Hand-over note: iron foundry, pouring station on the mould line

The foundry pours by hand from crane ladles and wants its people away from the iron. They need a rail-guided machine that carries a tilting ladle along the line and pours each mould automatically. An operator supervises from outside the fence. We expect to build 20 a year. Price matters, but reliability counts for more: a solid middle-range machine.

**Work**
- 1,000 kg of iron per ladle.
- Stations spread over 9.5 m; end to end in 16 s.
- Show the poured weight to within 10 kg.
- Dose grained inoculant into the stream, with at least 15 litres on board. Watch the stream and record its temperature.
- On an emergency stop or power failure the stream must end, the ladle must come upright and nothing may drop.

**Site**
- Track: 22 kg/m light rail, 1,100 mm gauge. The floor strip is 17 m long, overhangs included.
- Moulds are 900 to 1,250 mm high. Their near faces run 900 mm from the track's centre and their pouring cups 1,075 mm. They must be able to pass beneath anything that overhangs them.
- On the other side an aisle begins 1,200 mm from the track's centre.
- The crane passes above, so nothing may stand higher than 3.7 m.
- The floor takes 9 t of moving machine, full ladle included.
- The crane sets the ladle down and fetches it for relining. It places it within 20 mm and 5 degrees.
- A festoon brings 400 V three-phase, fused at 32 A, with 12 kW allotted to us, and air at 6 bar.
- Expect radiant heat, dust and iron splashes.

# The design

**1. What the iron asks for**

1,000 kg of iron is about 145 litres. A 560 mm bore, 635 mm deep below the lip, holds 156, less a few litres for the ramp and hood of the pouring channel. I estimate the lined ladle and its cradle at 1,100 kg together and the lift carriage with its tilt drive at 500 kg. So 2.1 t is tilted, 2.6 t is lifted, and 7.6 t runs on the rails.

**2. One pillar beside the ladle**

Two pillars would avoid a cantilever. A second pillar and carriage of the same size add 1.6 t, which makes 9.2 t against 9 t allowed. They also need two lifts in step. One pillar it is, with the ladle 1,130 mm in front of it and still between the axles, so no counterweight is needed.

The pillar is two 300 x 150 x 12 tubes joined by a back plate. The overhang of 2.1 t × 1.13 m is 23 kN·m. Four size 55 roller blocks, 480 mm apart in height, take it as 48 kN a level, or 24 kN a block against 130 kN. The 295 mm between ladle and lift screw across the rails adds about 6 kN a block, and up to 11 kN with 0.2 m of offset in the pour.

**3. Tilt through the ladle's middle, and let the lip follow**

A pivot at the lip would hold the stream still with one motion. It must then turn 2.1 t at 0.715 m, which is 14.7 kN·m, and its bearings would hang over the moulds. With the axis through the ladle's centre, even 0.2 m of offset gives only 4.1 kN·m.

The price is a lip that swings on a 790 mm radius, so cross and lift slides must follow it. To hold the lip at 1,450 mm, the lift rises from 135 mm upright to 864 mm at 55 degrees, where the ladle should be empty. The stroke is 1,150 mm. A single-stage pillar gives that under the crane.

**4. A cross slide that clears the moulds**

The cross stroke is 480 mm. Run back, the spout's tip is 570 mm from the track's centre, well inside the moulds' faces. The column's far side then reaches 1,062 mm.

The moving column weighs about 4.45 t, centred 0.32 m ahead of the front guide. That guide carries 44 kN × 780/460 = 74 kN. Its worst block takes about 42 kN with the ladle upright and, with 0.2 m of offset in the pour, up to 66 kN, rated 78 kN. At 66 kN they last only (78/66)³ = 1.65 times their rated distance, so their life in real duty has to be worked out; longer blocks if it is short.

**5. Four servo axes**

| Axis | Need | Drive |
|---|---|---|
| Travel | 7.6 t × 0.45 m/s² = 3.4 kN, plus rolling resistance | 14.3 N·m × 40 on 315 mm wheels: 3.4 kN after losses, 6.8 kN at peak, 0.8 m/s |
| Cross | 4.45 t × 0.5 m/s² = 2.2 kN | 2:1 belt, 40 x 10 screw: 5 kN |
| Lift | 2.6 t × 9.81 = 25.5 kN | 3:1 belt, 63 x 10 screw: 38 kN |
| Tilt | 4.1 kN·m | 10:1 and 159:1 reducers: 4.9 kN·m |

The lift needs about 45 N·m at its screw. A direct motor would have to give all of it; through the belt, 15 N·m of the motor's 23.9 are enough.

The tilt shaft is 42CrMo4 in two taper roller bearings, back to back. At its 150 mm seat, 20.6 kN × 0.86 m gives 53 MPa, or about 140 at the 2 mm fillet, against some 250 that tempered 42CrMo4 bears for good.

**6. Weighing away from the heat**

Cells in the cradle would tilt and bake. Four 3 t cells therefore stand under the whole cross slide, inside the bogie. The column's covers are weighed too and hang clear of the bogie.

**7. Setting the ladle down**

Three flared posts catch a ladle 25 mm aside, then a fork turns it true by its key. The posts are 90 mm wide. With the ladle 5 degrees askew, a lug's edge passes 50 mm from a post's middle, so 5 mm remain; posts 130 mm wide would catch it from about 3 degrees.

At 70 degrees the empty ladle, 800 kg or 7.85 kN, leans on the two posts beside the spout with 7.85 × (0.94 × 0.32 − 0.34 × 0.33) / 0.46 = 3.2 kN, or 2.3 kN each. At 450 mm that is 1.04 kN·m. With three ribs 26 mm deep a post has 6.1 cm³, which gives 170 MPa, about half of what S355 bears cold; its hot strength must be checked once the shell's temperature is known. The ladle sits on its base, and two lock pins keep two of its lugs on the locators. The crane takes it by four pegs. If two carry it, 8.8 kN × 42 mm at the shell, where the peg is 32 mm thick, is 116 MPa before jerk, notch and heat, which must be reckoned in before a full ladle hangs there. A channel in the lining draws iron from under the slag.

**8. Console over the moulds**

The console's underside is at 1,290 mm, 40 mm above the tallest mould. It holds a 17 litre hopper, an auger and the controls. A purged camera and a pyrometer look at the stream from an arm beside it, but too low over tall moulds.

**9. When something fails**

- A 125 N·m spring brake sits on the lift screw itself, where the load turns with 41 N·m. A broken belt drops nothing.
- A stop turns the ladle upright before torque goes off. From 70 degrees at 6 a second that takes 12 s, so the safety controller leaves the tilt drive its torque for 13 s; 2 s would turn the ladle back only 10 degrees.
- In 13 s a faulty drive could empty the ladle. The tilt drive therefore has a safety monitor of speed and direction, which cuts the torque at once if the ladle does not turn back. The battery unit then takes over.
- A battery unit rights the ladle if the mains or the tilt drive fails.

**10. Cables and hoses**

Each servo has one hybrid cable. Round energy chains join bogie to column and column to carriage. A mast tows the festoon and grips its lines. The drives sit in a gasketed cabinet with a closed-circuit cooler. One pump greases cross, lift and tilt.

**Making 20 a year**

- Frames: S355 plate and tube, cut, sawn and welded. No tooling pays at this number.
- Guide pads, saddles, pillar foot and caps: milled after welding, so weld distortion is cut away.
- Tilt shaft and wheels: turned and ground. Axles: sawn, milled and ground. Tilt housing: turned.
- Covers and cabinets: 2 mm DC01, doors 1.5 mm, laser-cut, bent and powder-coated.
- Slot leaves near the ladle: stainless.
- Bought: servos, reducers, screws, guides, bearings, cells, electrics, refractory.

**Assembly**

1. Lay the track; set the bogie with wheels and travel drive on it.
2. Add side frame, rear floor, cells, weighing frame and cross slide.
3. Erect the pillar with its lift, then the carriage and tilt spindle.
4. Fit covers, deck and cradle.
5. Fit cabinet, console and wiring.
6. Set the ladle, calibrate the scale, teach the lip's place.

**Service**

Two locked doors in the column's far cover open on lift and tilt drives. The ladle leaves by crane once two pins are pulled.

**Check against the brief**

| Target | Verdict |
|---|---|
| 1,000 kg of iron | Met by calculation: just over 150 litres against 145. Only some 20 mm stay free below the lip; if iron slops out in a test, the lip must be raised |
| 9.5 m in 16 s | Met by calculation: 10.6 m of travel; 9.5/0.8 + 1.8 = 13.7 s. The last 0.4 m at each end lies over the slow-down cams; 2.3 s remain for that |
| Weight within 10 kg | To be tested; chains and roller blind pull on the weighed side |
| 15 litres of inoculant | Met: 17 |
| Dosing into the stream | Missed over the tallest moulds: the nozzle's line meets the stream at 1,204 mm; the pipe must be bent flatter |
| Stream watched, temperature recorded | Missed over tall moulds: the two heads aim at about 1,100 and 1,160 mm, under the top of a 1,250 mm mould; their brackets need less pitch, then a test of aim |
| Stop and power failure | Missed in part: if the tilt motor's brake fails, nothing else holds the ladle, and its second brake has still to be worked out (see the end). An emergency stop turns the ladle upright in 12 s, with torque for 13, and a power failure rights it from the battery. Both to be tested with iron, and so is the monitor that cuts a faulty drive's torque |
| Operator outside the fence | Met: radio pendant |
| Automatic pouring | Not shown: its control program has yet to be written and tried |
| Rail and gauge | Met: 1,150 − 51 = 1,099 mm between heads, for 1,100 |
| 17 m strip | Met: 15.1 m with the console's overhang |
| Moulds pass beneath | Met with 40 mm, with the ladle run back |
| Cup at 1,075 mm | To be tested: the lip stands at 980 mm and the stream's throw varies; over a 900 mm mould the iron falls 550 mm |
| Aisle at 1,200 mm | Met: 1,062 mm |
| 3.7 m height | Met: 3,275 mm |
| 9 t | Met by estimate: 7.6 t |
| Crane within 20 mm, 5 degrees | Met by calculation: 25 mm is caught, and at 5 degrees the lugs pass the guide posts with 5 mm to spare |
| 12 kW, 32 A | Met by estimate: about 6 kW of axis work with all four moving, 9 to 10 with losses and controls |
| Heat, dust, splashes | To be tested |
| Middle price | Not costed; to be done before release |

Weak spots still open:
- With a full ladle run back, the front far cell carries about 2.5 t of its 3 t and the rear near one almost nothing. Check this first; if that one lifts, set the cells wider apart.
- At 55 degrees only 10 mm of forward cross stroke remains. If the stream falls short of the cup, the stroke must grow.
- The lining is 62 mm thick; the shell's temperature must be measured. Too hot, it needs insulation behind the concrete.
- At the lowest lift the cradle would meet the deck, so the controller limits the tilt there; try this without iron.
- The weighed covers pass 7 mm above the blind's roller. Dirt there would falsify the scale, so their lower edge must be cut higher.

**Not yet fit to carry iron**

The tilt is held only by its motor's brake. A second spring brake must go on the 159:1 reducer's input, where the ladle turns with 4.1 kN·m / 159 = 26 N·m; the battery unit must then release both. Its place has to be worked out: behind the 10:1 gearbox, a brake as large as the lift's would come within 5 mm of the energy chain when the column runs back. So have a gearbox with a second shaft end, and the brake's cable through both chains.

The model that follows doesn't have this second brake. That holds up its release, for a ladle that tips by itself spills iron.

design.py (build123d, millimetres) builds the pieces and their assembly, and ends with product, the parts list, where each made piece names the folder of its shop programs. Its other words: bodies: what moves as one, the first standing still; joins: how the copies of a body hold; joints: a tree, each at 0 in the pose drawn; after: joints that move first; holds_by: the pair that keeps a setting, or hand, or load; stops: copies that meet at the end of a range; couples: gears, screws, belts and cables; followers: pushed along until they touch; springs: their two ends; cables: drawn only; order: each copy with the way it comes from, and how far; show: about six seconds of the product at work; stands: false if it is held, hung or bolted down; mounted: what a wall, door or bench holds; carries: the load of its use; yearly: how many are made in a year; spec: the ratings, loads, sizes and flows of such a product; drives: what moves each axis; tools: tool points with their payload; unit: two parts of one bought reducer or screw. Part 1 of 7:

FILE: design.py
"""Rail-guided pouring machine: a ladle of 1,000 kg of iron on four servo axes (travel, cross, lift, tilt).

x runs across the rails toward the moulds, y along the rails toward the rear, z up from the floor.
"""
from contextlib import contextmanager
from math import acos, asin, atan2, cos, degrees, hypot, pi, radians, sin, sqrt, tan

from build123d import *


UP, DOWN, NEAR, FAR, REAR, FRONT = (0, 0, 1), (0, 0, -1), (1, 0, 0), (-1, 0, 0), (0, 1, 0), (0, -1, 0)
BOTH = (1, -1)
CUT = Mode.SUBTRACT


def grid(xs, ys):
    return [(x, y) for x in xs for y in ys]


def corners(x, y):
    return grid((-x / 2, x / 2), (-y / 2, y / 2))


def polar(r, angle):
    return r * cos(radians(angle)), r * sin(radians(angle))


def bolt_circle(d, count, start=0):
    return [polar(d / 2, start + 360 * k / count) for k in range(count)]


def shifted(points, x, y=0):
    return [(u + x, v + y) for u, v in points]


# Standard fasteners, by thread
PITCH = {4: 0.7, 5: 0.8, 6: 1, 8: 1.25, 10: 1.5, 12: 1.75, 14: 2, 16: 2, 20: 2.5, 24: 3}
CLEAR = {4: 4.5, 5: 5.5, 6: 6.6, 8: 9, 10: 11, 12: 13.5, 14: 15.5, 16: 17.5, 20: 22, 24: 25}  # ISO 273
CAP_HEAD = {5: (8.5, 4), 6: (10, 5), 8: (13, 6), 10: (16, 8), 12: (18, 10), 14: (21, 12), 16: (24, 14), 20: (30, 17)}  # ISO 4762: diameter, key
BUTTON_HEAD = {5: (9.5, 2.75, 3), 6: (10.5, 3.3, 4), 8: (14, 4.4, 5), 10: (17.5, 5.5, 6)}  # ISO 7380: diameter, height, key
KEY = {22: (6, 6, 3.5), 25: (8, 7, 4), 32: (10, 8, 5), 35: (10, 8, 5), 70: (20, 12, 7.5)}  # DIN 6885, by shaft: width, height, depth in the shaft
NUT = {8: (13, 6.8), 12: (18, 10.8), 16: (24, 14.8)}  # a nut's hexagon: across flats, height
KEY_ROOM = 0.4
LOCK_NUT = {30: (45, 7, 5, 1.5), 50: (70, 11, 6, 1.5), 140: (180, 22, 14, 2)}  # DIN 981, by thread: diameter, width, slot, pitch
CLINCH = {5: (6.4, 8.7, 2), 6: (8.7, 11, 4)}  # self-clinching nuts: hole, diameter, height
STUD_L, STUD_HOLE, PANEL_HOLE, GLAND_HOLE = 15, 9, 22.3, 32.5
CABLE_HOLE, HOSE_HOLE, LEAD_HOLE, REAR_PORT_D, PORT_D, TRUNK_D, GROMMET_WALL = 25, 12, 14, 30, 44, 80, 3  # cable ways
LIFT_CABLE, SERVO_CABLE, POWER_CABLE, SUPPLY_CABLE, SIGNAL_CABLE, SENSOR_CABLE, HOSE, GREASE_LINE = 16, 14, 12, 8, 6, 5, 6, 4
PILLAR_CABLES = (SENSOR_CABLE, SENSOR_CABLE, LIFT_CABLE, SUPPLY_CABLE, SERVO_CABLE)
CHAIN_D, CHAIN_BORE, CHAIN_END_L, CHAIN_LANES = 50, 38, 30, ((-3, 14), (4, 13), (-9, 0), (0, -13), (9, 0))  # round energy chains
SKIN, BEND_R = 2, 2.5  # covers and cabinets

# Track: GB 11264 light rail, 22 kg/m
RAIL_X, RAIL_H, RAIL_FOOT, RAIL_HEAD, RAIL_WEB = 575, 94, 94, 51, 11
RAIL_Y0, RAIL_Y1 = -2000, 12000  # ends
STOP_W, STOP_L, STOP_H, STOP_T, STOP_BACK, STOP_BUFFER_Z, TARGET_T = 200, 450, 330, 20, 20, 280, 6
TRACK_BUFFER, SLIDE_BUFFER = (125, 100, 16, 20), (70, 30, 10, 20)  # diameter, height, thread, stud
TARGET_Y = RAIL_Y1 + STOP_BACK + TRACK_BUFFER[1]  # beyond the distance sensor's reach, even with the buffers flat
CAM_TUBE, CAM_L, CAM_LAP, TRAVEL_SWITCH_X = (100, 100, 4), 1300, 200, 400  # a cam is met 980 before its buffers, and braking takes 720

# Bogie
BOGIE_HALF, SIDE_T, BOGIE_Y0, BOGIE_L, BOGIE_Z0, BOGIE_H = 620, 25, 35, 3160, 150, 244
BOGIE_Y1, BOGIE_Z1 = BOGIE_Y0 + BOGIE_L, BOGIE_Z0 + BOGIE_H
END_T, END_HALF, END_Z0, END_NOTCH_W, END_NOTCH_H = 20, 662, 118, 30, 58
TOW_HOLE_X, TOW_HOLE_Z, TOW_HOLE = 303, 285, 44
BUMPER_HOLES = grid((-642,), (230, 270))
GUARD_T, GUARD_SCREWS, SWEEPER_T, SWEEPER_SCREWS = 25, [(-66, 165), (31, 175)], 10, grid((0,), (140, 170))
ROLLER_D, ROLLER_W, ROLLER_Z = 30, 14, RAIL_H - 6  # side rollers on the far rail
ROLLER_X = (RAIL_HEAD + ROLLER_D) / 2 + 0.7
BULKHEAD_T, BULKHEAD_Y = 25, (590, 1005, 2430, 2615)  # front faces
DUCT_X, DUCT_W, DUCT_Z, DUCT_H = 150, 150, 235, 100  # two cable windows in each bulkhead
BEARING_PLATE_X, BEARING_PLATE_L, AXLE_SETBACK = 420, 555, 220
AXLE_Y = (BOGIE_Y0 + AXLE_SETBACK, BOGIE_Y1 - BEARING_PLATE_L + AXLE_SETBACK)
WHEEL_D, WHEEL_FLANGE, WHEEL_HUB, WHEEL_W, AXLE_D, AXLE_KEY_L = 315, 342, 130, 88, 70, 80
AXLE_Z = RAIL_H + WHEEL_D / 2
UNIT_X, UNIT_SIDE, UNIT_FLANGE, UNIT_L, UNIT_BOLTS = BEARING_PLATE_X + SIDE_T, 193, 22, 75, corners(150, 150)
UNIT_RING, UNIT_HOLE, WHEEL_X = 92, 19, UNIT_X + UNIT_L  # square flange of size 214
AXLE_HALF, AXLE_PORT = WHEEL_X + WHEEL_W, 120
TAPER_D, TAPER_L, TAPER_SEAT, TAPER_SCREWS = 110, 50, 28, bolt_circle(90, 8)  # the wheels' locking assemblies
GEARBOX_X, GEARBOX_HALF, GEARBOX_NOSE, GEARBOX_SLIDE, REAR_PORT_X = -100, 100, 246, 155, 120  # travel reducer
TORQUE_T, TORQUE_SCREWS, TORQUE_PIN = 15, grid((-105,), (-95, 95)), (-175, 0)
FLOOR_BAR, FLOOR_BAR_HALF, FLOOR_Y0, FLOOR_L, FLOOR_T = 40, 640, 2640, 530, 10  # over the rear axle
FLOOR_Z, FLOOR_SCREWS = BOGIE_Z1 + FLOOR_BAR, grid((-560, 0, 560), (20, FLOOR_L - 20))

# Deck
DECK_X0, DECK_W, DECK_L, DECK_Z, DECK_T = -935, 1650, 1700, 490, 6
SKIRT_H, SKIRT_LIP, SKIRT_LIP_ANGLE, DECK_LIP = 344, 96, 28, 34
DECK_TUBE, DECK_TUBE_Y, DECK_SCREW_X, DECK_LUG_T, DECK_PAD_T = (50, 90, 5), (100, 850, 1600), 674, 12, 15

# Weighing frame and cross slide
CELL_X, CELL_Y, CELL_H, CELL_BASE, CELL_TOP = 420, (1180, 2280), 55, grid((-70, 70), (0,)), grid((0,), (-82, 82))
BEARER_W, BEARER_T, CELL_FOOT_T, CELL_PLATE_T = 300, 25, 12, 14
BEAM, BEAM_L, GUIDE_Y = (120, 120, 10), 1200, (1820, 2280)
CELL_Z = BOGIE_Z0 + BEARER_T
BEAM_Z = CELL_Z + CELL_H + CELL_FOOT_T + BEAM[1] / 2
GIRDER_L, STUB_L = GUIDE_Y[0] - CELL_Y[0] - BEAM[0], GUIDE_Y[1] - GUIDE_Y[0] - BEAM[0]
# ISO 12090 guides: rail width, height, length, hole pitch, screw, counterbore; block height, width, length, holes
CROSS_GUIDE = dict(w=45, h=38, l=BEAM_L, pitch=105, screw=12, sink=(20, 17), high=60, wide=120, long=140, holes=corners(80, 100))
LIFT_GUIDE = dict(w=53, h=44, l=1860, pitch=60, screw=14, sink=(23, 20), high=70, wide=140, long=184, holes=corners(95, 116))
# Each rail bears outward on a shoulder of its pad, and each block inward on the wall of its seat
PAD_W, CROSS_PAD_T, LIFT_PAD_T, PAD_SHOULDER, SEAT_DEPTH, SEAT_PLAY = 70, 19.5, 24.5, 5.5, 4, 0.02
CROSS_RAIL_Z = BEAM_Z + BEAM[1] / 2 + CROSS_PAD_T
CROSS_STROKE, CROSS_BLOCK_X = 480, (-25, 480)  # 25 of rail remain for the buffer's stroke
PILLAR_Y = sum(GUIDE_Y) / 2
TABLE_X0, TABLE_X1, TABLE_Y0, TABLE_Y1, TABLE_T, TABLE_SINK = -450, 550, -325, 375, 50, (20, 13)
TABLE_Z = CROSS_RAIL_Z + CROSS_GUIDE["high"] - SEAT_DEPTH
BED_Z, BED_T, PACKER_T, SUPPORT_H = 282, 20, 19.5, 51  # the packers are ground to bring the screw level with its nut
CROSS_Y, CROSS_Z, CROSS_SHOULDER_X, CROSS_MOTOR_X, MOTOR_PLATE_T = 1980, BED_Z + PACKER_T + SUPPORT_H, 320, 389, 12
MOTOR_PLATE_HALF, MOTOR_PLATE_TOP, CROSS_GUARD, CROSS_GUARD_SCREWS = 85, 66, (76, -80, 234, -68), (-72, 72)  # guard: depth, front, rear, foot
FIXED_L, FIXED_PITCH, FLOATING_L, SUPPORT_W, SUPPORT_HOLES, SUPPORT_FOOT = 45, 23, 32, 128, 102, 65  # BK30 and BF30
# DIN 69051 ball screws: diameter, thread, journal and drive end; the nut's body, flange, bolt circle and screws
CROSS_SCREW = dict(d=40, l=630, journal=30, journal_l=72, end=25, end_l=126, tail=21, keys=(102,), key_l=40, nut=63, nut_l=79, flange=93, flange_t=14, pcd=78, bolt=8)
LIFT_SCREW = dict(d=63, l=1450, journal=50, journal_l=80, end=35, end_l=225, tail=33, keys=(118, 197), key_l=50, nut=90, nut_l=100, flange=125, flange_t=20, pcd=108, bolt=10)
LEAD, NUT_ANGLES = 10, (45, 75, 105, 135, 225, 255, 285, 315)
CROSS_BRACKET_T, LIFT_BRACKET_T, BRACKET_SCREWS, LIFT_BRACKET_ROWS = 50, 100, (-38, 0, 38), (18, 82)
POCKET_HALF, POCKET_DEPTH, POCKET_R = 86, 8, 11  # the lift carriage hangs on its nut bracket by this pocket's upper wall: 66 MPa at the peak force
STRIKER_T, STRIKER_W, STRIKER_H, STRIKER_Y, STRIKER_Z, LUG_T = 40, 70, 155, 2385, 325, 20
WAY_COVER_Y, WAY_COVER_W, WAY_COVER_Z, WAY_COVER_T, WAY_ROLLER = 2060, 700, 427, 0.5, (40, 34)  # roller blind over rails, screw and motor
WAY_ROLLER_SCREWS, WAY_BAR_SCREWS = grid((BOGIE_HALF + SIDE_T / 2,), (-368, 368)), grid((-220, 220), (462,))
LUG_X = CROSS_STROKE / 2 + STRIKER_T / 2 + SLIDE_BUFFER[1]
# HTD 8M belts: teeth of the motor's and the screw's pulley, length, width
BELT_PITCH, BELT_T, PULLEY_HUB, CROSS_BELT, LIFT_BELT = 8, 2.2, 16, (22, 44, 560, 20), (30, 90, 1000, 30)
# Servo flanges: side, pilot, bolt circle, bolt, shaft, its length
SERVO_130 = dict(side=130, pilot=110, pcd=145, bolt=8, shaft=22, shaft_l=55)
SERVO_180 = dict(side=180, pilot=114.3, pcd=200, bolt=12, shaft=35, shaft_l=79)
SERVO = {"Travel": (SERVO_180, 260), "Cross": (SERVO_130, 200), "Lift": (SERVO_180, 310), "Tilt": (SERVO_130, 230)}  # flange, length
SERVO_FLANGE, ENCODER_L, ADAPTER_T, PINION_D, PILOT_PLAY, BELT_TAKE_UP = 14, 40, 20, 24, 0.6, 6

# Pillar and lift
FOOT_X, FOOT_SIDE, FOOT_T = -75, 650, 38
FOOT_Z, DOWEL_TIGHT, DOWEL_SLIP = TABLE_Z + TABLE_T, 15.97, 16.03
FOOT_BOLTS, FOOT_DOWELS, DOWEL_D, DOWEL_L = grid((-282, 282), (-275, -165, -55, 55, 165, 275)), grid((-282, 282), (0,)), 16, 70
PILLAR_X, PILLAR_TUBE, PILLAR_SPAN, PILLAR_TOP, BACK_T = -155, (300, 150, 12), 400, 2487, 12
PILLAR_Z = FOOT_Z + FOOT_T
PILLAR_GAP, PILLAR_BACK_X = PILLAR_SPAN - PILLAR_TUBE[1], PILLAR_X - PILLAR_TUBE[0] / 2
RIB_T, RIB_L, SHELF_L, RIB_Z = 20, 190, 375, (1600, 2150)
FACING, HOLD_HOLE = 2, 9  # depth of the seats that are milled after welding, and the holes that hold their plates down
LIFT_RAIL_X, LIFT_RAIL_Z = PILLAR_X + PILLAR_TUBE[0] / 2 + LIFT_PAD_T, 1550
CAP_T, CAP_SCREWS, HEAD_T, THRUST_SINK = 23, corners(200, 70), 39, 4
HEAD_Z, LIFT_X, LIFT_STROKE = PILLAR_TOP + CAP_T, 10, 1150
SHOULDER_Z = HEAD_Z + HEAD_T - THRUST_SINK
SHELF_Z = SHOULDER_Z - LIFT_SCREW["l"] - 35
THRUST_D, THRUST_RING, THRUST_H, TAIL_H, THRUST_SCREWS, TAIL_SCREWS = 140, 80, 54, 30, bolt_circle(113, 12), bolt_circle(113, 4, 45)
SPACER_D, SPACER_BORE, SPACER_H, SPACERS, DRIVE_DECK_T = 40, 16, 151, grid((-300, 90), (-128, 128)), 15
DRIVE_DECK_X, DRIVE_DECK_L, DRIVE_DECK_W, LIFT_GUARD_SCREWS = -110, 490, 300, (-140, 140)
LIFT_MOTOR_Z = HEAD_Z + HEAD_T + SPACER_H + DRIVE_DECK_T
BRAKE_D, BRAKE_H, BRAKE_SCREWS = 190, 85, bolt_circle(170, 3)
CARRIAGE_X, CARRIAGE_T, CARRIAGE_W, LIFT_BLOCK_Z, LIFT_NUT_Z = LIFT_RAIL_X + LIFT_GUIDE["high"] - SEAT_DEPTH, 40, 560, 240, 220
LIFT_BUFFERS = grid((CARRIAGE_X + CARRIAGE_T / 2,), (-100, 100))
SWITCH_L, SWITCH_GAP, SWITCH_PLATE_X, SWITCH_PLATE_T, SWITCH_LUG_L, SWITCH_PROUD = 70, 4, -100, 12, 24, 18
CABLE_PLATE_W, CABLE_PLATE_L, CABLE_PLATE_T, CABLE_HOLES = 200, 120, 6, grid((-70, -35, 0, 35, 70), (85,))
CABLE_PLATE_X, CABLE_PLATE_Z = -300, (370, 1850, 2400)
CHAIN_BRACKET_W, CHAIN_BRACKET_H, CHAIN_ARM_Z, LIFT_CHAIN_Z = 80, 220, 1560, (1500, 880)
PUMP_AT, CROSS_MANIFOLD_AT = (0, 380), (-160, 200)  # on the pillar's back

# Tilt head: lengths run to the rear from the face of the shaft's flange
TILT_X = 305
TILT_Y, TILT_Z = 1640, 980
CARRIAGE_Z0, CARRIAGE_Z1 = PILLAR_Z + SLIDE_BUFFER[1] - TILT_Z, HEAD_Z - SLIDE_BUFFER[1] - LIFT_STROKE - TILT_Z
FLANGE_D, FLANGE_BOLTS = 340, bolt_circle(290, 12)  # 360 exceeds the lathe's swing
FLANGE_T, PILOT_D, PILOT_L, NECK_D, SHAFT_END, TENON_D, TENON_W, TENON_L = 40, 200, 8, 170, 478, 130, 50, 20
FRONT_BEARING, REAR_BEARING = (150, 225, 48, 36), (140, 210, 45, 34)  # 32030 and 32028: bore, outside, width, cup
FRONT_SEAT, REAR_SEAT = 115, 430  # backs of the two cones
HOUSING_D, HOUSING_BORE, HOUSING_0, HOUSING_1, HOUSING_BOLTS = 284, 190, 100, 485, bolt_circle(315, 12, 15)
SADDLE_T, SADDLE_R, FRONT_SADDLE, REAR_SADDLE = 40, 190, 175, 505  # their milled seats
SEAL_CAP_D, SEAL_CAP_T, SEAL_D, SEAL_W, SEAL_SCREWS = 320, 18, 200, 15, FLANGE_BOLTS[::2]
HUB_D, HUB_T, HUB_FACE, HUB_PILOT, HUB_SCREWS = 234, 23, 503, 80, bolt_circle(205, 12, 15)
CYCLO_FACE, CYCLO_L, CYCLO_FLANGE, BEVEL_SCREWS, BEVEL_AXIS, BEVEL_TOP = REAR_SADDLE, 135, 30, bolt_circle(175, 4, 45), 120, 150

# Column covers
COLUMN_X, ORANGE_HALF, PALE_HALF = 50, 505, 600
ORANGE_Y, ORANGE_L, ORANGE_Z, ORANGE_H, ORANGE_CHAMFER = 1705, 813, 445, 2783, 100
PALE_Y, PALE_L, PALE_Z, PALE_H, PALE_CHAMFER = 1800, 850, 435, 2690, 62  # the covers are weighed, and hang clear of the bogie
PALE_STEP_Y, PALE_STEP_H = 433, 103
BULGE, BULGE_Z0, BULGE_Z1 = 102, 143, 2035  # above the pale cover's lower edge
SLOT_W, SLOT_TOP = 190, 2338
EYE_Y, EYE_W, EYE_H, EYE_D = 1850, 130, 42, 10
FILLER_W, FILLER_H, FILLER_SCREWS = 270, 430, grid((-118, 118), (140, 260))  # closes the slot's foot
CAGE_T, ANGLE, ANGLE_T, ANGLE_GAUGE, UPRIGHT_L = 8, 50, 6, 30, 2540
UPRIGHT_Z = FOOT_Z + CAGE_T + UPRIGHT_L / 2
STUD_ROWS, SCREW_ROWS, CAGE_SCREWS = (-1070, -370, 370, 1070), (-1212, 790, 1212), grid((-480, 480), (-90, 110))
LEAF_HALF, LEAF_DOWN, LEAF_UP, LEAF_SHIELD, LEAF_EAR = 120, 730, 800, 274, (158, 30)  # lower slot leaf, about the shaft
OVERRUN = 30  # the leaves run on freely while the lift squeezes its buffers
SHUTTER_HALF, SHUTTER_Z, SHUTTER_H, CATCH, CATCH_Z = 167, 1760, 630, (20, 3), 600  # upper slot leaf
SHUTTER_STROKE = TILT_Z + LEAF_UP + LIFT_STROKE - SHUTTER_Z - CATCH_Z + OVERRUN
RUNNER_X, RUNNER_T, RUNNER_L, RUNNER_STUDS = 180, 3, SHUTTER_H + SHUTTER_STROKE, grid((0,), (-560, 0, 560))
DROP_HALF, DROP_Z, DROP_H, DROP_GUIDED, DROP_CATCH_L = 177, 205, 600, 300, 18  # the leaf that follows from below
DROP_CATCH_Z = DROP_Z + DROP_H - CATCH[0]
DROP_STROKE = TILT_Z - LEAF_DOWN + LEAF_EAR[1] + LIFT_STROKE - DROP_CATCH_Z + OVERRUN
DROP_GUIDE_W, DROP_KEEPER_T, DROP_SCREWS = 30, 5, grid((0,), (TABLE_Z + 13, TABLE_Z + 37))
SERVICE_HINGES = grid((1935,), (1160, 2415))  # two doors in the far cover: y, z

# Cradle
LADLE_Y, CRADLE_Z, CRADLE_R, CRADLE_H, CRADLE_HALF = 920, 570, 390, 145, 340
CRADLE_FLOOR_T, CRADLE_TOP_T, BAND_T, CHEEK_T, CHEEK_H, CRADLE_BACK_T, CRADLE_CAP_T, CRADLE_CAP_W = 25, 25, 10, 25, 575, 40, 12, 120
CRADLE_L, CHEEK_Y = TILT_Y + FLANGE_T - LADLE_Y, sqrt(CRADLE_R**2 - CRADLE_HALF**2)
BAND_ANGLE = 360 - 2 * degrees(asin(CRADLE_HALF / CRADLE_R))
GUSSET_ANGLES, GUSSET_H, GUSSET_T = {-100: (-118, -73), 100: (73, 118)}, 125, 12  # by the middle of their collar
COLLAR_ANGLE, COLLAR_R, COLLAR_T = 58, 365, 6
POST_ANGLE, POST_W, POST_T, POST_H, POST_FLARE, POST_RIB, POST_RIBS = 46, 90, 8, 450, (22, 80), 26, (-41, 0, 41)  # the lugs pass at 5 degrees
BACK_POST_ANGLE = 168  # three flared posts catch a ladle that hangs 25 aside
FORK_ANGLE, FORK_R, FORK_W, FORK_H, FORK_T, FORK_MOUTH = 95, 382, 180, 400, 12, (130, 90)
LOCATOR_ANGLE, SEAT_ANGLE, LOCATOR_R, LOCATOR_D, LOCATOR_SHANK, LOCATOR_H = 142, 64, 372, 24, 20, 135
LOCK_D, LOCK_GRIP, LOCK_STEM, LOCK_SPLAY = 10, 25, 110, 18  # the handles stand 80 off the hot shell

# Ladle
LADLE_R, LADLE_H, SHELL_T, LADLE_FLOOR_T, LADLE_PLAY = 350, 826, 8, 15, 3
BORE_D, BORE_Z, LINING_TOP, LIP_Z, CHANNEL_D, CHANNEL_WALL, CHANNEL_MOUTH = 560, 85, 805, 720, 64, 35, (165, 0, 130)
NOTCH_ANGLE, NOTCH_Z, NOTCH_TOP, ANCHOR_T, ANCHORS = 22, 250, 786, 8, grid((60, 180, 300), (300, 650))
ANCHOR = [(0, -40), (0, 40), (-6, 40), (-6, 8), (-34, 36), (-40, 30), (-12, 0), (-40, -30), (-34, -36), (-6, -8), (-6, -40)]
SPOUT_HALF, SPOUT_TAPER = 138, 8
SPOUT = [(0, 190), (331, 640), (374, 647), (428, 741), (382, 785), (0, 785)]  # a side plate: length from the shell, height
SPOUT_X = sqrt(LADLE_R**2 - SPOUT_HALF**2)
SPOUT_RUN, SPOUT_RISE = SPOUT[1][0] * cos(radians(SPOUT_TAPER)), SPOUT[1][1] - SPOUT[0][1]
SPOUT_SLOPE = atan2(SPOUT_RISE, SPOUT_RUN)
LADLE_LUG_T, LADLE_LUG_L, LADLE_LUG_W, LUG_GAP = 20, 48, 54, 4  # the ladle sits on its base alone: the lugs clear both ring and lock pins
LADLE_KEY_D, LADLE_KEY_L, LADLE_KEY_Z = 30, 65, 280
PEG_ANGLES, PEG_Z, PEG_D, PEG_L, PEG_HEAD = (45, 135, 225, 315), 750, 35, 50, (52, 8)
PEG_HOLE, GIRDLE_T, GIRDLE_H, GIRDLE_GAP = 32, 20, 110, 26  # they pass through the shell and a girdle inside it
LOCK_Z = LADLE_LUG_T + 2 * LUG_GAP + LOCK_D / 2
LID_T, PIVOT_Y, PIVOT_Z, PIVOT_D, PIVOT_L, LID_BAR_D, LID_BAR_WALL, LID_BAR_Z = 2, -368, 490, 20, 340, 28, 2, 865
ROD_D, ROD_R, ROD_X, KNEE_Y, HANDLE_L, HANDLE_DROOP = 14, 21, 135, -495, 250, 7  # 120 N down on the handle open the lid
LID_LUG_X, LID_LUG_T, PIVOT_LUG_T = 155, 10, 15
LID_GAP, LID_STOP_ANGLES = 5, (30, 150)  # the lid rests on two stops and does not drag on the rim
LID_Z, REST_D, REST_AT = LADLE_H + LID_GAP, 16, 20  # open, the handle's legs lie on two rests, with the grip 95 off the shell
LID_PAD, PAD_PIN_D, PAD_PIN_BASE, PAD_PINS = (636, 470, 25), 3, 1, bolt_circle(420, 6)  # pad: rim, crown, thickness

# Side frame and tall cabinet
FRAME_X, FRAME_T, FRAME_Y, FRAME_L, FRAME_Z, FRAME_SILL = 665, 40, 2270, 785, 195, 245
FRONT_POST_W, FRONT_POST_H, REAR_POST_W, REAR_POST_H = 92, 1332, 355, 2080
FRAME_SCREWS = [(51, 31), (51, 88), (51, 145), (205, 61), (205, 165), (430, 160), (750, 160)]
HATCH, HATCH_D, HATCH_T, HATCH_SCREWS = (AXLE_Y[1] - FRAME_Y, 92), 150, 15, bolt_circle(122, 6)
REAR_POST_Y = FRAME_Y + FRAME_L - REAR_POST_W
KNEE_TUBE, KNEE_L, KNEE_BRACE, KNEE_END_T, KNEE_SCREWS = (80, 40, 4), 525, 219, 8, grid((-60, 60), (0,))
ARM_Y, ARM_Z = FRAME_Y + FRONT_POST_W / 2, FRAME_Z + FRONT_POST_H - KNEE_TUBE[1] / 2
OPTIC, OPTIC_PITCH, OPTIC_X, OPTIC_RISE, OPTIC_SEAT, OPTIC_T = (76, 150, 66), 20, (1075, 1180), (68, 130), 178, 5
OPTIC_SCREWS, OPTIC_SLOT = grid((0,), (60, 120)), 16  # a head swivels 7 degrees each way about its rear screw
STREAM_X = 1075  # where the stream passes the heads' lines of sight and the nozzle's jet
TALL_X0, TALL_W, TALL_Y, TALL_D = -550, 1214, 2780, 260
TALL_Z = FLOOR_Z + FLOOR_T
TALL_H = FRAME_Z + REAR_POST_H - TALL_Z
TALL_SCREWS, TALL_DUCT, TALL_PORT = grid((80, 1134), (70, 200)), (620, 800, 90, 170), (120, TALL_H - 35)
MAINS_INLET, AIR_INLET, LINE_INLET, MAIN_SWITCH, TALL_STOP = (120, 200), (190, 200), (260, 200), (130, 1250), (130, 1000)
RESISTOR_AT, RESISTOR_PORT, DOCK_AT, DOCK_PORT = (480, 90), (290, 90), (130, 750), (130, 560)
COOLER, COOLER_Z, COOLER_SCREWS, COOLER_PORT = (520, 240, 160), 770, corners(544, 190), (130, 180, 150)
MAST_AT, MAST_TUBE, MAST_L = (-77, 23), (50, 50, 4), 2100  # tows the foundry's festoon
PENDANT, DOCK_WALL, DOCK_DEPTH, DOCK_SCREWS = (180, 280, 40), 4, 70, grid((-104, 104), (-85,))
RACK_T, RACK_LEG, DRIVE_RACK, CONTROL_RACK = 3, 25, (1000, 1400), (380, 640)

# Console: depths from its back at CONSOLE_X, heights from the platform
CONSOLE_X, CONSOLE_Z, CORE_D, FACE_D = 940, 1412, 420, 460
PLATFORM_Y, PLATFORM_L, PLATFORM_D, PLATFORM_H, PLATFORM_T, FASCIA_T, WEB_T = 2105, 1745, 470, 116, 6, 8, 15
APRON_RUN, APRON_DROP, APRON_L = 167, 62, 157
WEB_X = FRAME_X + FRAME_T
WEB_SCREWS, BRIDGE_SCREWS = grid((70, 285), (-65, 55)), grid((70, 285), (-100,))
BRIDGE_H, BRIDGE_T, BRIDGE_END_T = 55, 4, 10
CORE_Y, CORE_L, CORE_H = 2400, 1004, 948
NOSE_D, NOSE_L, NOSE_H, NOSE_EAVE = 298, 555, 886, 718  # the narrow front cabinet
LEDGE_Y, LEDGE_L = 325, 550
BAY_Y, CABINET_H, SHOULDER_H, SHOULDER_D = 2857, 868, 828, 432
BAY_L = CORE_Y + CORE_L - BAY_Y
NICHE = (36, 505, 366, 476)
PULL_Y, PULL_L, PULL_DEPTH = 90, 110, 22  # a hand reaches down from the niche behind the bay door
CONTROL_Y, CONTROL_L, CONTROL_BACK = CORE_Y + CORE_L + 2 * SKIN, 515, -100
CONTROL_PORT, CONSOLE_STOP = (60, 450), (340, 260)
HOOD_BACK, HOOD_TOP_D, HOOD_H, HOOD_L, SILL = 30, 220, 375, 570, (20, 40, 2)
HOOD_SLOPE = atan2(HOOD_H - SILL[1], CORE_D - HOOD_TOP_D)
HOOD_PANEL = [(30, 737), (89, 685), (371, 953), (159, CORE_H + HOOD_H), (30, CORE_H + HOOD_H)]
HOOD_HATCH, HOOD_HATCH_AT, FLAP_HINGE = (280, 430), 190, 6.5  # under the flap, which opens 23 degrees past its balance
NECK_L, CONTACTS_L, MAINS_CABLE, EARTH_LUG = 14, 50, 18, (1.5, 24)  # panel switches, inlet and earth
BEACON, POLE_H, LAMP_D, LAMP_H, LAMP_NECK = (60, 55), 78, 42, 64, 9
GLAND_PLATE, VALVE_AT = (42, 260, 368, 581), (125, 305)
FEED_X, FEED_Z, HEAD_Y, FEED_TUBE = 1100, 1817, 1902, (45, 2.5)
HOPPER_Y, FEED_BLOCK, FEED_SOCKET, HOPPER = 3200, (80, 130, 80), 25, (56, 290, 500)  # hopper: throat, mouth, height
FEED_MOTOR_SCREWS, STAND_TUBE, STAND_T, STAND_SCREWS = corners(58, 58), (50, 50, 3), 6, corners(100, 100)
HOPPER_LEAN = atan2((HOPPER[1] - HOPPER[0]) / 2, HOPPER[2])
FEED_HEAD_D, FEED_HEAD_H, FEED_HEAD_SEAT, FEED_BOSS_D, FEED_BOSS_TOP = 64, 90, 20, 40, 53
FEED_TUBE_L = HOPPER_Y - FEED_BLOCK[1] / 2 + FEED_SOCKET - HEAD_Y - FEED_HEAD_SEAT
AUGER_D, AUGER_CORE, AUGER_PITCH, AUGER_HALF_TURNS, AUGER_SEAT = 37, 18, 50, 53, 10
AUGER_BUSH, AUGER_BUSH_Y, AIR_PORT_Z, AIR_WAY, AIR_JET = (10, 14, 12), -15, 33, (*polar(1, 120), 0), 5  # bush: bore, outside, length
PIPE, PIPE_R, PIPE_SOCKET, PIPE_DROP, PIPE_ANGLE, PIPE_L, NOZZLE_L = (28, 3), 70, 20, 88, 63, 680, 140
# Doors: width from the hinges, height along them, and the handle's place and angle
DOOR_T, DOOR_DEPTH, DOOR_LAP, HINGE_D, HINGE_L, MAGNET_H = 1.5, 13.5, 38, 10, 80, 12
HINGE_PIN_D, HINGE_PIN_L = 6, 60
MAGNET_D, DOOR_LOCKS, LOCK_TONGUE = 20, grid((540,), (-560, 560)), 45
TALL_OPENING, GASKET_W, GASKET_H = (33, 561), 10, 14  # from the hinges; the locks squeeze the gasket by 2
DOORS = {"Front door": (500, 526), "Upper door": (500, 226), "Bay door": (460, 276), "Control door": (462, 738),
         "Tall door": (578, 1240), "Hood flap": (366, 510), "Hopper lid": (366, 316)}
GRIPS = {"Front door": (398, -33, 90), "Control door": (422, 22, 90), "Tall door": (530, 0, 90)}
BOWS = {"Upper door": (295, -86, 0), "Hood flap": (355, 0, 90), "Hopper lid": (340, 0, 90)}
GRIP_L, GRIP_H, BOW_L, BOW_H = 105, 18, 220, 45
DOOR_OPENS, FLAP_OPENS, TALL_DOOR_OPENS, LID_OPENS = 157, 169, 92, 63  # until they meet the wall, the ridge, the platform and the rests
HINGE_AT = {"Upper door": (2650, 721), "Front door": (2650, 339), "Bay door": (3360, 222), "Control door": (3908, 451)}  # y, height
# Bought modules on two M5 screws: width, height, depth
MODULES = {"Lift drive": (130, 250, 200), "Travel drive": (100, 250, 200), "Tilt drive": (90, 170, 180), "Cross drive": (90, 170, 180),
           "Breaker": (75, 130, 80), "Contactor": (55, 125, 120), "Power supply": (85, 125, 128), "Safety relay": (120, 100, 115),
           "Weighing amplifier": (70, 100, 110), "Brake resistor": (60, 260, 60), "Controller": (220, 100, 90), "Feeder driver": (70, 100, 60),
           "Backup battery": (200, 150, 110), "Junction box": (70, 160, 50), "Distance sensor": (60, 90, 90), "Air valve": (50, 64, 40),
           "Grease manifold": (50, 80, 35), "Control breaker": (54, 90, 75), "Fuse module": (45, 100, 110), "Grease pump": (180, 280, 160),
           "Tilt-back unit": (200, 250, 180)}


def belt_centres(belt):
    small, large, length, _ = belt
    free = length - BELT_PITCH * (small + large) / 2
    return (free + sqrt(free**2 - 2 * (BELT_PITCH * (large - small) / pi) ** 2)) / 4


def pulley_radius(teeth):
    return teeth * BELT_PITCH / (2 * pi) - 0.686


def rail_holes(guide):
    count = (guide["l"] - 40) // guide["pitch"] + 1
    return [((k - (count - 1) / 2) * guide["pitch"], 0) for k in range(count)]


def nut_holes(screw):
    return [polar(screw["pcd"] / 2, a) for a in NUT_ANGLES]


def servo_holes(flange):
    return bolt_circle(flange["pcd"], 4, 45)


def module_holes(name, x=0, y=0):
    return [(x, y + s * (MODULES[name][1] / 2 + 8)) for s in BOTH]


def handle_holes(length, x=0, y=0, angle=0):
    return shifted([polar(s * (length / 2 - 12), angle) for s in BOTH], x, y)


CROSS_MOTOR_Y, LIFT_MOTOR_X = CROSS_Y + belt_centres(CROSS_BELT), LIFT_X - belt_centres(LIFT_BELT)
# Places on the two mounting plates, seen from their doors
ON_DRIVE_RACK = [("Lift drive", 400, -50), ("Travel drive", 235, -50), ("Cross drive", 85, -90), ("Tilt drive", -120, -90),
                 ("Tilt-back unit", -380, -50), ("Breaker", 400, 480), ("Contactor", 295, 480), ("Contactor", 200, 480),
                 ("Safety relay", 90, 480), ("Fuse module", -110, 480), ("Power supply", -240, 480), ("Control breaker", -370, 480),
                 ("Weighing amplifier", -300, -450)]
ON_CONTROL_RACK = [("Controller", -50, 170), ("Feeder driver", 130, 170), ("Backup battery", 0, -170)]
JUNCTION_Y, DISTANCE_AT, MANIFOLD_AT, EARTH_AT = 90, (390, 280), (-50, -320), (470, 520)


# Sketches and features that many pieces share

def outline(*points):
    """A closed outline through corners (x, y), or (x, y, radius) where they are rounded."""
    with BuildSketch() as sketch:
        with BuildLine():
            Polyline(*[p[:2] for p in points], close=True)
        make_face()
        for x, y, radius in (p for p in points if len(p) == 3 and p[2]):
            fillet(sketch.vertices().sort_by_distance((x, y, 0))[0], radius)
    return sketch.sketch


def rectangle(x0, x1, y0, y1, r=0):
    return outline((x0, y0, r), (x1, y0, r), (x1, y1, r), (x0, y1, r))


def centred(w, h, r=0):
    return rectangle(-w / 2, w / 2, -h / 2, h / 2, r)


def disc(d):
    with BuildSketch() as sketch:
        Circle(d / 2)
    return sketch.sketch


def symmetric(*half):
    """An outline of which the half at +x is given."""
    return outline(*half, *[(-p[0], *p[1:]) for p in reversed(half)])


def box_section(w, h, wall):
    with BuildSketch() as sketch:
        RectangleRounded(w, h, 2 * wall)
        RectangleRounded(w - 2 * wall, h - 2 * wall, wall, mode=CUT)
    return sketch.sketch


def angle_section(leg, wall):
    return outline((0, 0), (leg, 0), (leg, wall), (wall, wall), (wall, leg), (0, leg))


def folded(points, t=SKIN, r=BEND_R):
    """The section of a bent sheet: one face runs through the points, the metal lies to its left."""
    points = [Vector(p) for p in points]
    left = [Vector(a.Y - b.Y, b.X - a.X).normalized() for a, b in zip(points, points[1:])]
    face, back = [], []
    for p, m, n in zip(points, left[:1] + left, left + left[-1:]):
        turn, q = m.cross(n).Z, p + (m + n) * (t / (1 + m.dot(n)))
        radii = (0, 0) if abs(turn) < 1e-9 else (r + t, r) if turn > 0 else (r, r + t)
        face.append((p.X, p.Y, radii[0]))
        back.append((q.X, q.Y, radii[1]))
    return outline(*face, *reversed(back))


def turned(*points):
    """The half section of a round piece, through corners (diameter, z) or (diameter, z, radius)."""
    return Plane.XZ * outline(*[(p[0] / 2, *p[1:]) for p in points])


def holes(points, d):
    with Locations(*points):
        Hole(d / 2)


def barrel(d, start, way, length, mode=Mode.ADD):
    extrude(Plane(start, z_dir=way) * disc(d), length, way, mode=mode)


def blind_holes(points, d, z, depth):
    """Holes from the face at z; a negative depth goes down."""
    for x, y in points:
        barrel(d, (x, y, min(z, z + depth)), UP, abs(depth), CUT)


def block(x0, x1, y0, y1, z0, z1, mode=Mode.ADD, r=0):
    extrude(Plane.XY.offset(z0) * rectangle(x0, x1, y0, y1, r), z1 - z0, UP, mode=mode)


def keyed_bore(d, z0, z1, r=0):
    wide, high, deep = KEY[d]
    barrel(d, (0, 0, z0), UP, z1 - z0, CUT)
    block(0, d / 2 - deep + high + KEY_ROOM, -wide / 2, wide / 2, z0, z1, CUT, r)


def key_shape(d, z0, z1, mode):
    """A round-ended key on the +x side of a shaft along z, or its seat."""
    wide, high, deep = KEY[d]
    with BuildSketch(Plane((d / 2 - deep, 0, (z0 + z1) / 2), UP, NEAR), mode=Mode.PRIVATE) as seat:
        SlotOverall(z1 - z0, wide)
    extrude(seat.sketch, high, NEAR, mode=mode)


def plate(sketch, t, *drilled):
    """A flat piece with sets of holes (points, diameter)."""
    with BuildPart() as piece:
        extrude(sketch, t, UP)
        for points, d in drilled:
            holes(points, d)
    return piece.part


def bar(section, length):
    """A length of stock along z, about its middle."""
    with BuildPart() as piece:
        extrude(section, length / 2, UP, both=True)
    return piece.part


def round_piece(*points):
    with BuildPart() as piece:
        revolve(turned(*points), Axis.Z)
    return piece.part


def bent_rod(points, d, r, wall=0):
    """Rod or tube bent in the xy plane round the corner points."""
    with BuildPart() as rod:
        with BuildLine() as path:
            FilletPolyline(*points, radius=r)
        with BuildSketch(Plane(Vector(points[0]), UP, Vector(points[1]) - Vector(points[0]))):
            Circle(d / 2)
            if wall:
                Circle(d / 2 - wall, mode=CUT)
        sweep(path=path.line)
    return rod.part


# Track stops

def make_stop_base():
    return plate(rectangle(-STOP_W / 2, STOP_W / 2, -STOP_L, 0, 10), STOP_T, (grid((-65, 65), (50 - STOP_L, -90)), CLEAR[20]))


def make_stop_face():
    return plate(symmetric((STOP_W / 2 - 15, 0), (70, STOP_H, 10)), STOP_T, ([(0, STOP_BUFFER_Z - STOP_T)], 16))


def make_stop_gusset():
    foot = STOP_L - STOP_BACK - 2 * STOP_T
    return plate(outline((-foot, 0), (0, 0), (0, STOP_H), (-40, STOP_H), (-foot, 20)), STOP_T)


def make_laser_target():
    return plate(rectangle(DISTANCE_AT[0] - 60, RAIL_X - STOP_T / 2, -50, 50, 8), TARGET_T)


def make_track_cam():
    return bar(box_section(*CAM_TUBE), CAM_L)


# Bogie

def make_side_plate():
    axles = [(y - BOGIE_Y0, AXLE_Z - BOGIE_Z0) for y in AXLE_Y]
    frame = shifted(FRAME_SCREWS, FRAME_Y - BOGIE_Y0, FRAME_Z - BOGIE_Z0)
    with BuildPart() as side:
        extrude(rectangle(0, BOGIE_L, 0, BOGIE_H), SIDE_T, UP)
        holes(axles, AXLE_PORT)
        holes(frame, CLEAR[16])
        for _, y in WAY_ROLLER_SCREWS:
            barrel(6, (WAY_COVER_Y + y - BOGIE_Y0, BOGIE_H, SIDE_T / 2), FRONT, 14, CUT)
    return side.part


def end_plate_features():
    inner, step = END_HALF - END_NOTCH_W, BOGIE_Z1 - END_NOTCH_H
    extrude(symmetric((END_HALF, END_Z0), (END_HALF, step), (inner, step + 22), (inner, BOGIE_Z1)), END_T, UP)
    holes(shifted(GUARD_SCREWS, -RAIL_X) + shifted(SWEEPER_SCREWS, RAIL_X) + BUMPER_HOLES, 10)


def make_front_plate():
    with BuildPart() as end:
        end_plate_features()
        for side in BOTH:
            extrude(Pos(side * TOW_HOLE_X, TOW_HOLE_Z) * centred(TOW_HOLE, TOW_HOLE, 8), END_T, UP, mode=CUT)
    return end.part


def make_rear_plate():
    with BuildPart() as end:
        end_plate_features()
        extrude(Pos(GEARBOX_X, AXLE_Z) * centred(220, 196, 10), END_T, UP, mode=CUT)  # for the travel motor
        holes([(REAR_PORT_X, AXLE_Z)], REAR_PORT_D)  # for its cable
        holes(module_holes("Distance sensor", *DISTANCE_AT), 5)
    return end.part


def make_rail_guard():
    gap, top = RAIL_HEAD / 2 + 3, RAIL_H + 6
    shape = outline((-100, 62), (-58, 62), (-58, ROLLER_Z), (-gap, ROLLER_Z), (-gap, top, 4), (gap, top, 4), (gap, ROLLER_Z), (62, ROLLER_Z),
                    (62, 205), (0, 205), (0, 142, 4),
                    (-50, 142, 4), (-50, 190), (-82, 190), (-82, 142), (-100, 142))
    with BuildPart() as guard:
        extrude(shape, GUARD_T, UP)
        holes(GUARD_SCREWS, CLEAR[10])
        for side in BOTH:
            barrel(12, (side * ROLLER_X, ROLLER_Z, GUARD_T / 2), REAR, 26, CUT)
    return guard.part


def make_rail_sweeper():
    return plate(symmetric((30, RAIL_H + 4), (50, RAIL_H + 24), (50, 190, 5)), SWEEPER_T, (SWEEPER_SCREWS, CLEAR[10]))


def make_bulkhead():
    with BuildPart() as bulkhead:
        extrude(rectangle(-BOGIE_HALF, BOGIE_HALF, 0, BOGIE_H), BULKHEAD_T, UP)
        for side in BOTH:
            extrude(Pos(side * DUCT_X, DUCT_Z - BOGIE_Z0) * centred(DUCT_W, DUCT_H, 15), BULKHEAD_T, UP, mode=CUT)
    return bulkhead.part


def make_bearing_plate():
    shape = rectangle(-AXLE_SETBACK, BEARING_PLATE_L - AXLE_SETBACK, BOGIE_Z0 - AXLE_Z, BOGIE_Z1 - AXLE_Z)
    access = shifted(FRAME_SCREWS[-2:], FRAME_Y - AXLE_Y[1], FRAME_Z - AXLE_Z)  # lets a driver reach the side frame's screws
    return plate(shape, SIDE_T, ([(0, 0)], AXLE_D + 16), (UNIT_BOLTS, CLEAR[16]), (access, 26))


def make_cell_bearer():
    return plate(centred(2 * BOGIE_HALF, BEARER_W), BEARER_T, (shifted(CELL_BASE, CELL_X) + shifted(CELL_BASE, -CELL_X), 12),
                 ([(y, JUNCTION_Y) for _, y in module_holes("Junction box")], 5))


def make_deck_bearer():
    return bar(box_section(*DECK_TUBE), DECK_W - 40)


def make_deck_pad():
    return plate(centred(36, 30), DECK_PAD_T, ([(0, 0)], 10))


def make_deck_lug():
    root = BOGIE_HALF + SIDE_T
    return plate(outline((root, -35), (DECK_SCREW_X + 18, -25, 8), (DECK_SCREW_X + 18, 25, 8), (root, 35)), DECK_LUG_T, ([(DECK_SCREW_X, 0)], CLEAR[10] + 1))


def make_floor_bearer():
    with BuildPart() as bearer:
        extrude(centred(FLOOR_BAR, FLOOR_BAR), FLOOR_BAR_HALF, UP, both=True)
        for x, _ in FLOOR_SCREWS[::2]:
            barrel(8, (0, FLOOR_BAR / 2, x), FRONT, 16, CUT)
    return bearer.part


def make_floor_plate():
    cabinet = (TALL_X0, TALL_Y - FLOOR_Y0)
    with BuildPart() as floor:
        extrude(rectangle(-END_HALF, END_HALF, 0, FLOOR_L, 5), FLOOR_T, UP)
        extrude(Pos(*cabinet) * rectangle(*TALL_DUCT, 15), FLOOR_T, UP, mode=CUT)
        holes(FLOOR_SCREWS, CLEAR[8])
        holes(shifted(TALL_SCREWS, *cabinet), 10)
    return floor.part


WHEEL = [(AXLE_D + 2.5, 0), (WHEEL_HUB, 0), (WHEEL_HUB + 6, 3), (WHEEL_FLANGE - 4, 3), (WHEEL_FLANGE, 5), (WHEEL_FLANGE, 19), (WHEEL_D, 25),
         (WHEEL_D, WHEEL_W - 3), (WHEEL_D - 6, WHEEL_W), (TAPER_D + 2, WHEEL_W), (TAPER_D, WHEEL_W - 1), (TAPER_D, TAPER_SEAT),
         (AXLE_D + 0.5, TAPER_SEAT), (AXLE_D + 0.5, 1)]


def make_wheel():
    return round_piece(*WHEEL)


AXLE_FIT = AXLE_D - 0.05  # it slides through bearings, hubs and reducer; taper sleeves then close on it
AXLE_KEY_SEAT = (GEARBOX_X - AXLE_KEY_L / 2, GEARBOX_X + AXLE_KEY_L / 2)
AXLE = [(AXLE_FIT - 0.8, -AXLE_HALF), (AXLE_FIT, 2 - AXLE_HALF), (AXLE_FIT, AXLE_HALF - 2), (AXLE_FIT - 0.8, AXLE_HALF)]


def make_axle():
    with BuildPart() as axle:
        revolve(turned((0, -AXLE_HALF), *AXLE, (0, AXLE_HALF)), Axis.Z)
        key_shape(AXLE_D, *AXLE_KEY_SEAT, CUT)
    return axle.part


def make_torque_arm():
    shape = outline((-75, -125, 15), (-75, 125, 15), (-130, 125, 15), (-205, 25, 15), (-205, -25, 15), (-130, -125, 15))
    return plate(shape, TORQUE_T, (TORQUE_SCREWS + [TORQUE_PIN], CLEAR[16]))


def make_torque_lug():
    shape = outline((-AXLE_SETBACK, -70), (TORQUE_PIN[0] + 30, -30, 10), (TORQUE_PIN[0] + 30, 30, 10), (-AXLE_SETBACK, 70))
    return plate(shape, SIDE_T, ([TORQUE_PIN], 16))


# Deck: longer than the press brake, so skirts and lips are welded on

def make_deck():
    return plate(rectangle(0, DECK_W, 0, DECK_L), DECK_T)


def make_skirt():
    return plate(rectangle(0, DECK_L, -SKIRT_H, 0), DECK_T)


def make_skirt_lip():
    return plate(rectangle(-DECK_L / 2, DECK_L / 2, -SKIRT_LIP, 0), DECK_T)


def make_deck_lip():
    return plate(rectangle(DECK_T, DECK_W - DECK_T, -DECK_LIP, 0), DECK_T)


# Weighing frame and cross slide

def make_weigh_beam():
    return bar(box_section(*BEAM), BEAM_L)


def make_weigh_girder():
    return bar(box_section(*BEAM), GIRDER_L)


def make_weigh_stub():
    return bar(box_section(*BEAM), STUB_L)


def make_cell_foot():
    return plate(centred(100, 204, 6), CELL_FOOT_T, (CELL_TOP, CLEAR[12]))


def rail_pad(guide, t):
    with BuildPart() as pad:
        extrude(centred(guide["l"], PAD_W), t + PAD_SHOULDER, UP)
        block(-guide["l"], guide["l"], -PAD_W, guide["w"] / 2, t, t + PAD_SHOULDER, CUT)
        holes(rail_holes(guide), guide["screw"])
    return pad.part


def make_cross_pad():
    return rail_pad(CROSS_GUIDE, CROSS_PAD_T)


FIXED_SCREWS = shifted(corners(FIXED_PITCH, SUPPORT_HOLES), CROSS_SHOULDER_X + FIXED_L / 2)
FLOATING_SCREWS = grid((CROSS_SHOULDER_X - CROSS_SCREW["l"] - FLOATING_L / 2,), (-SUPPORT_HOLES / 2, SUPPORT_HOLES / 2))


def make_drive_bed():
    socket = CROSS_MOTOR_X - SERVO["Cross"][1] - ENCODER_L / 2
    with BuildPart() as bed:
        extrude(centred(BEAM_L - 2 * BEAM[0], STUB_L), BED_T, UP)
        extrude(Pos(socket - 35, CROSS_MOTOR_Y - PILLAR_Y + 10) * centred(140, 80, 20), BED_T, UP, mode=CUT)
        holes(shifted(FIXED_SCREWS + FLOATING_SCREWS, 0, CROSS_Y - PILLAR_Y), 12)
        holes(grid((-CELL_X, CELL_X), (CELL_Y[1] + CELL_TOP[0][1] - PILLAR_Y,)), 22)  # reach the load cells' screws
    return bed.part


def make_fixed_packer():
    return plate(centred(FIXED_L, SUPPORT_W + 12), PACKER_T, (corners(FIXED_PITCH, SUPPORT_HOLES), CLEAR[12]))


def make_floating_packer():
    return plate(centred(FLOATING_L, SUPPORT_W + 12), PACKER_T, (corners(0, SUPPORT_HOLES)[:2], CLEAR[12]))


def motor_slots(flange, x, t):
    """The motor slides along x in these to tension its belt."""
    with BuildSketch(mode=Mode.PRIVATE) as slots, Locations((x, 0)):
        SlotCenterToCenter(BELT_TAKE_UP, flange["pilot"] + PILOT_PLAY)
        with Locations(*servo_holes(flange)):
            SlotCenterToCenter(BELT_TAKE_UP, CLEAR[flange["bolt"]])
    extrude(slots.sketch, t, UP, mode=CUT)


def make_motor_plate():
    with BuildPart() as stand:
        extrude(symmetric((MOTOR_PLATE_HALF, BED_Z - CROSS_Z), (MOTOR_PLATE_HALF, MOTOR_PLATE_TOP, 3)), MOTOR_PLATE_T, UP)
        motor_slots(SERVO_130, 0, MOTOR_PLATE_T)
        for x in CROSS_GUARD_SCREWS:
            barrel(5, (x, MOTOR_PLATE_TOP, MOTOR_PLATE_T / 2), FRONT, 13, CUT)
    return stand.part


GUARD_LID_SCREWS = shifted(grid((0,), CROSS_GUARD_SCREWS), MOTOR_PLATE_T / 2, CROSS_MOTOR_Y - CROSS_Y)


def make_cross_guard_lid():
    (depth, front, rear, foot), fork = CROSS_GUARD, CROSS_MOTOR_Y - CROSS_Y - MOTOR_PLATE_HALF - 2
    with BuildPart() as lid:
        extrude(Plane.XZ.offset(-front) * folded([(3, foot), (3, MOTOR_PLATE_TOP), (depth, MOTOR_PLATE_TOP)]), fork - front, REAR)
        flat = outline((12, fork), (depth, fork), (depth, rear), (-4, rear, 4), (-4, fork + 4, 4), (12, fork + 4))
        extrude(Plane.XY.offset(MOTOR_PLATE_TOP) * flat, SKIN, UP)
        extrude(Plane.YZ * symmetric((18, foot), (18, 18, 15)), 4, NEAR, mode=CUT)  # straddles the screw
        holes(GUARD_LID_SCREWS, CLEAR[5])
    return lid.part


def make_cross_guard_wall():
    depth, front, rear, foot = CROSS_GUARD
    return plate(folded([(6, front), (depth, front), (depth, rear), (6, rear)]), MOTOR_PLATE_TOP - foot)

def make_stop_lug():
    root = GUIDE_Y[1] + BEAM[0] / 2 - STRIKER_Y
    return plate(outline((root, -63), (38, -63, 8), (38, 37, 8), (root, 37)), LUG_T, ([(0, 0)], 10))


def make_switch_lug():
    return plate(symmetric((18, -SWITCH_LUG_L), (18, 18, 6)), SWITCH_PLATE_T, ([(0, 0)], 12))


def make_striker():
    return plate(symmetric((STRIKER_W / 2, -STRIKER_H, 10), (STRIKER_W / 2, 0)), STRIKER_T)


TABLE_BLOCK_SCREWS = [p for x, y in grid(CROSS_BLOCK_X, GUIDE_Y) for p in shifted(CROSS_GUIDE["holes"], x, y - PILLAR_Y)]
TABLE_BRACKET_SCREWS = [(CROSS_STROKE / 2, CROSS_Y - PILLAR_Y + y) for y in BRACKET_SCREWS]
CROSS_SEAT = [GUIDE_Y[1] - PILLAR_Y + side * (CROSS_GUIDE["wide"] / 2 + play) for side, play in ((-1, SEAT_PLAY), (1, 2))]
DOWEL_DEPTH = DOWEL_L - FOOT_T + 1


def make_cross_carriage():
    with BuildPart() as table:
        extrude(rectangle(TABLE_X0, TABLE_X1, TABLE_Y0, TABLE_Y1, 20), TABLE_T, UP)
        for side in BOTH:  # seats of the guide blocks
            block(TABLE_X0, TABLE_X1, *sorted(side * y for y in CROSS_SEAT), 0, SEAT_DEPTH, CUT)
        with Locations(*[(x, y, TABLE_T) for x, y in TABLE_BLOCK_SCREWS + TABLE_BRACKET_SCREWS]):
            CounterBoreHole(CLEAR[12] / 2, TABLE_SINK[0] / 2, TABLE_SINK[1])
        holes(shifted(FOOT_BOLTS, FOOT_X), 24)
        blind_holes(shifted(FOOT_DOWELS, FOOT_X), DOWEL_TIGHT, TABLE_T, -DOWEL_DEPTH)
        holes(shifted(CAGE_SCREWS, COLUMN_X), 10)
        for side, (_, z) in grid(BOTH, DROP_SCREWS):
            barrel(6, (TILT_X + side * RUNNER_X, TABLE_Y0, z - TABLE_Z), REAR, 16, CUT)
        for y, z in WAY_BAR_SCREWS:
            barrel(6, (TABLE_X1, WAY_COVER_Y + y - PILLAR_Y, z - TABLE_Z), FAR, 14, CUT)
    return table.part


CROSS_BRACKET = (-52, TABLE_Z - CROSS_Z, -55, 55)
LIFT_BRACKET = (-75, CARRIAGE_X + POCKET_DEPTH - LIFT_X, -72, 72)
NUT_PLAY, BRACKET_TAP = 0.06, {12: 25, 16: 31}


def nut_bracket(sides, t, screw, rows, bolt):
    with BuildPart() as bracket:
        extrude(rectangle(*sides), t, UP)
        holes([(0, 0)], screw["nut"] + NUT_PLAY)
        chamfer(bracket.edges().filter_by(GeomType.CIRCLE).sort_by(Axis.Z)[0], 1)
        blind_holes(nut_holes(screw), screw["bolt"], 0, 3 * screw["bolt"])
        for y, z in grid(BRACKET_SCREWS, rows):
            barrel(bolt, (sides[1], y, z), FAR, BRACKET_TAP[bolt], CUT)
    return bracket.part


def make_cross_nut_bracket():
    return nut_bracket(CROSS_BRACKET, CROSS_BRACKET_T, CROSS_SCREW, (CROSS_BRACKET_T / 2,), 12)


def make_lift_nut_bracket():
    return nut_bracket(LIFT_BRACKET, LIFT_BRACKET_T, LIFT_SCREW, LIFT_BRACKET_ROWS, 16)


# Pillar and lift

def make_pillar_foot():
    return plate(centred(FOOT_SIDE, FOOT_SIDE, 20), FOOT_T, (FOOT_BOLTS, CLEAR[24]), (FOOT_DOWELS, DOWEL_SLIP), (shifted(LIFT_BUFFERS, -FOOT_X), 10))


def make_pillar_tube():
    return bar(box_section(*PILLAR_TUBE), PILLAR_TOP - PILLAR_Z)


LIFT_SWITCH_Z = [TILT_Z + LIFT_NUT_Z + z for z in (35, LIFT_STROKE + 20)]  # the nut bracket passes them side-on


def make_pillar_back():
    return plate(rectangle(-PILLAR_SPAN / 2 - 30, PILLAR_SPAN / 2 + 30, 0, PILLAR_TOP - PILLAR_Z), BACK_T,
                 ([(0, z - PILLAR_Z) for z in LIFT_SWITCH_Z + [sum(RIB_Z) / 2]], 180),
                 (module_holes("Grease pump", *PUMP_AT) + module_holes("Grease manifold", *CROSS_MANIFOLD_AT), 5))


def make_pillar_rib():
    return plate(rectangle(0, RIB_L, -PILLAR_GAP / 2, PILLAR_GAP / 2), RIB_T)


SHELF_SEAT, SHELF_HOLDS = -THRUST_D / 2 - 5, grid((-270, -110), (-80, 80))


def make_bearing_shelf():
    back = PILLAR_BACK_X - LIFT_X
    with BuildPart() as shelf:
        extrude(rectangle(back, back + SHELF_L, -PILLAR_GAP / 2, PILLAR_GAP / 2), RIB_T, UP)
        block(SHELF_SEAT, SHELF_L, -PILLAR_GAP, PILLAR_GAP, RIB_T - FACING, RIB_T, CUT)
        holes([(0, 0)], 80)
        holes(TAIL_SCREWS, 10)
        holes(SHELF_HOLDS, HOLD_HOLE)
    return shelf.part


def make_lift_pad():
    return rail_pad(LIFT_GUIDE, LIFT_PAD_T)


def make_pillar_cap():
    return plate(centred(PILLAR_TUBE[0] + 24, PILLAR_TUBE[1] + 24, 10), CAP_T, (CAP_SCREWS, 16), ([(0, 0)], DOWEL_TIGHT))


def make_switch_plate():
    return plate(outline((-25, -25, 6), (PILLAR_GAP / 2 - 50, -25), (PILLAR_GAP / 2 - 50, 25), (-25, 25, 6)), SWITCH_PLATE_T, ([(0, 0)], 12))


def make_cable_plate():
    return plate(symmetric((CABLE_PLATE_W / 2, 0), (CABLE_PLATE_W / 2, CABLE_PLATE_L, 10)), CABLE_PLATE_T, (CABLE_HOLES, CABLE_HOLE))


CHAIN_REACH, CHAIN_HOLE = CABLE_HOLES[0][1], CHAIN_D + 0.5
CROSS_CHAIN_Y = BULKHEAD_Y[2] + BULKHEAD_T + CHAIN_REACH
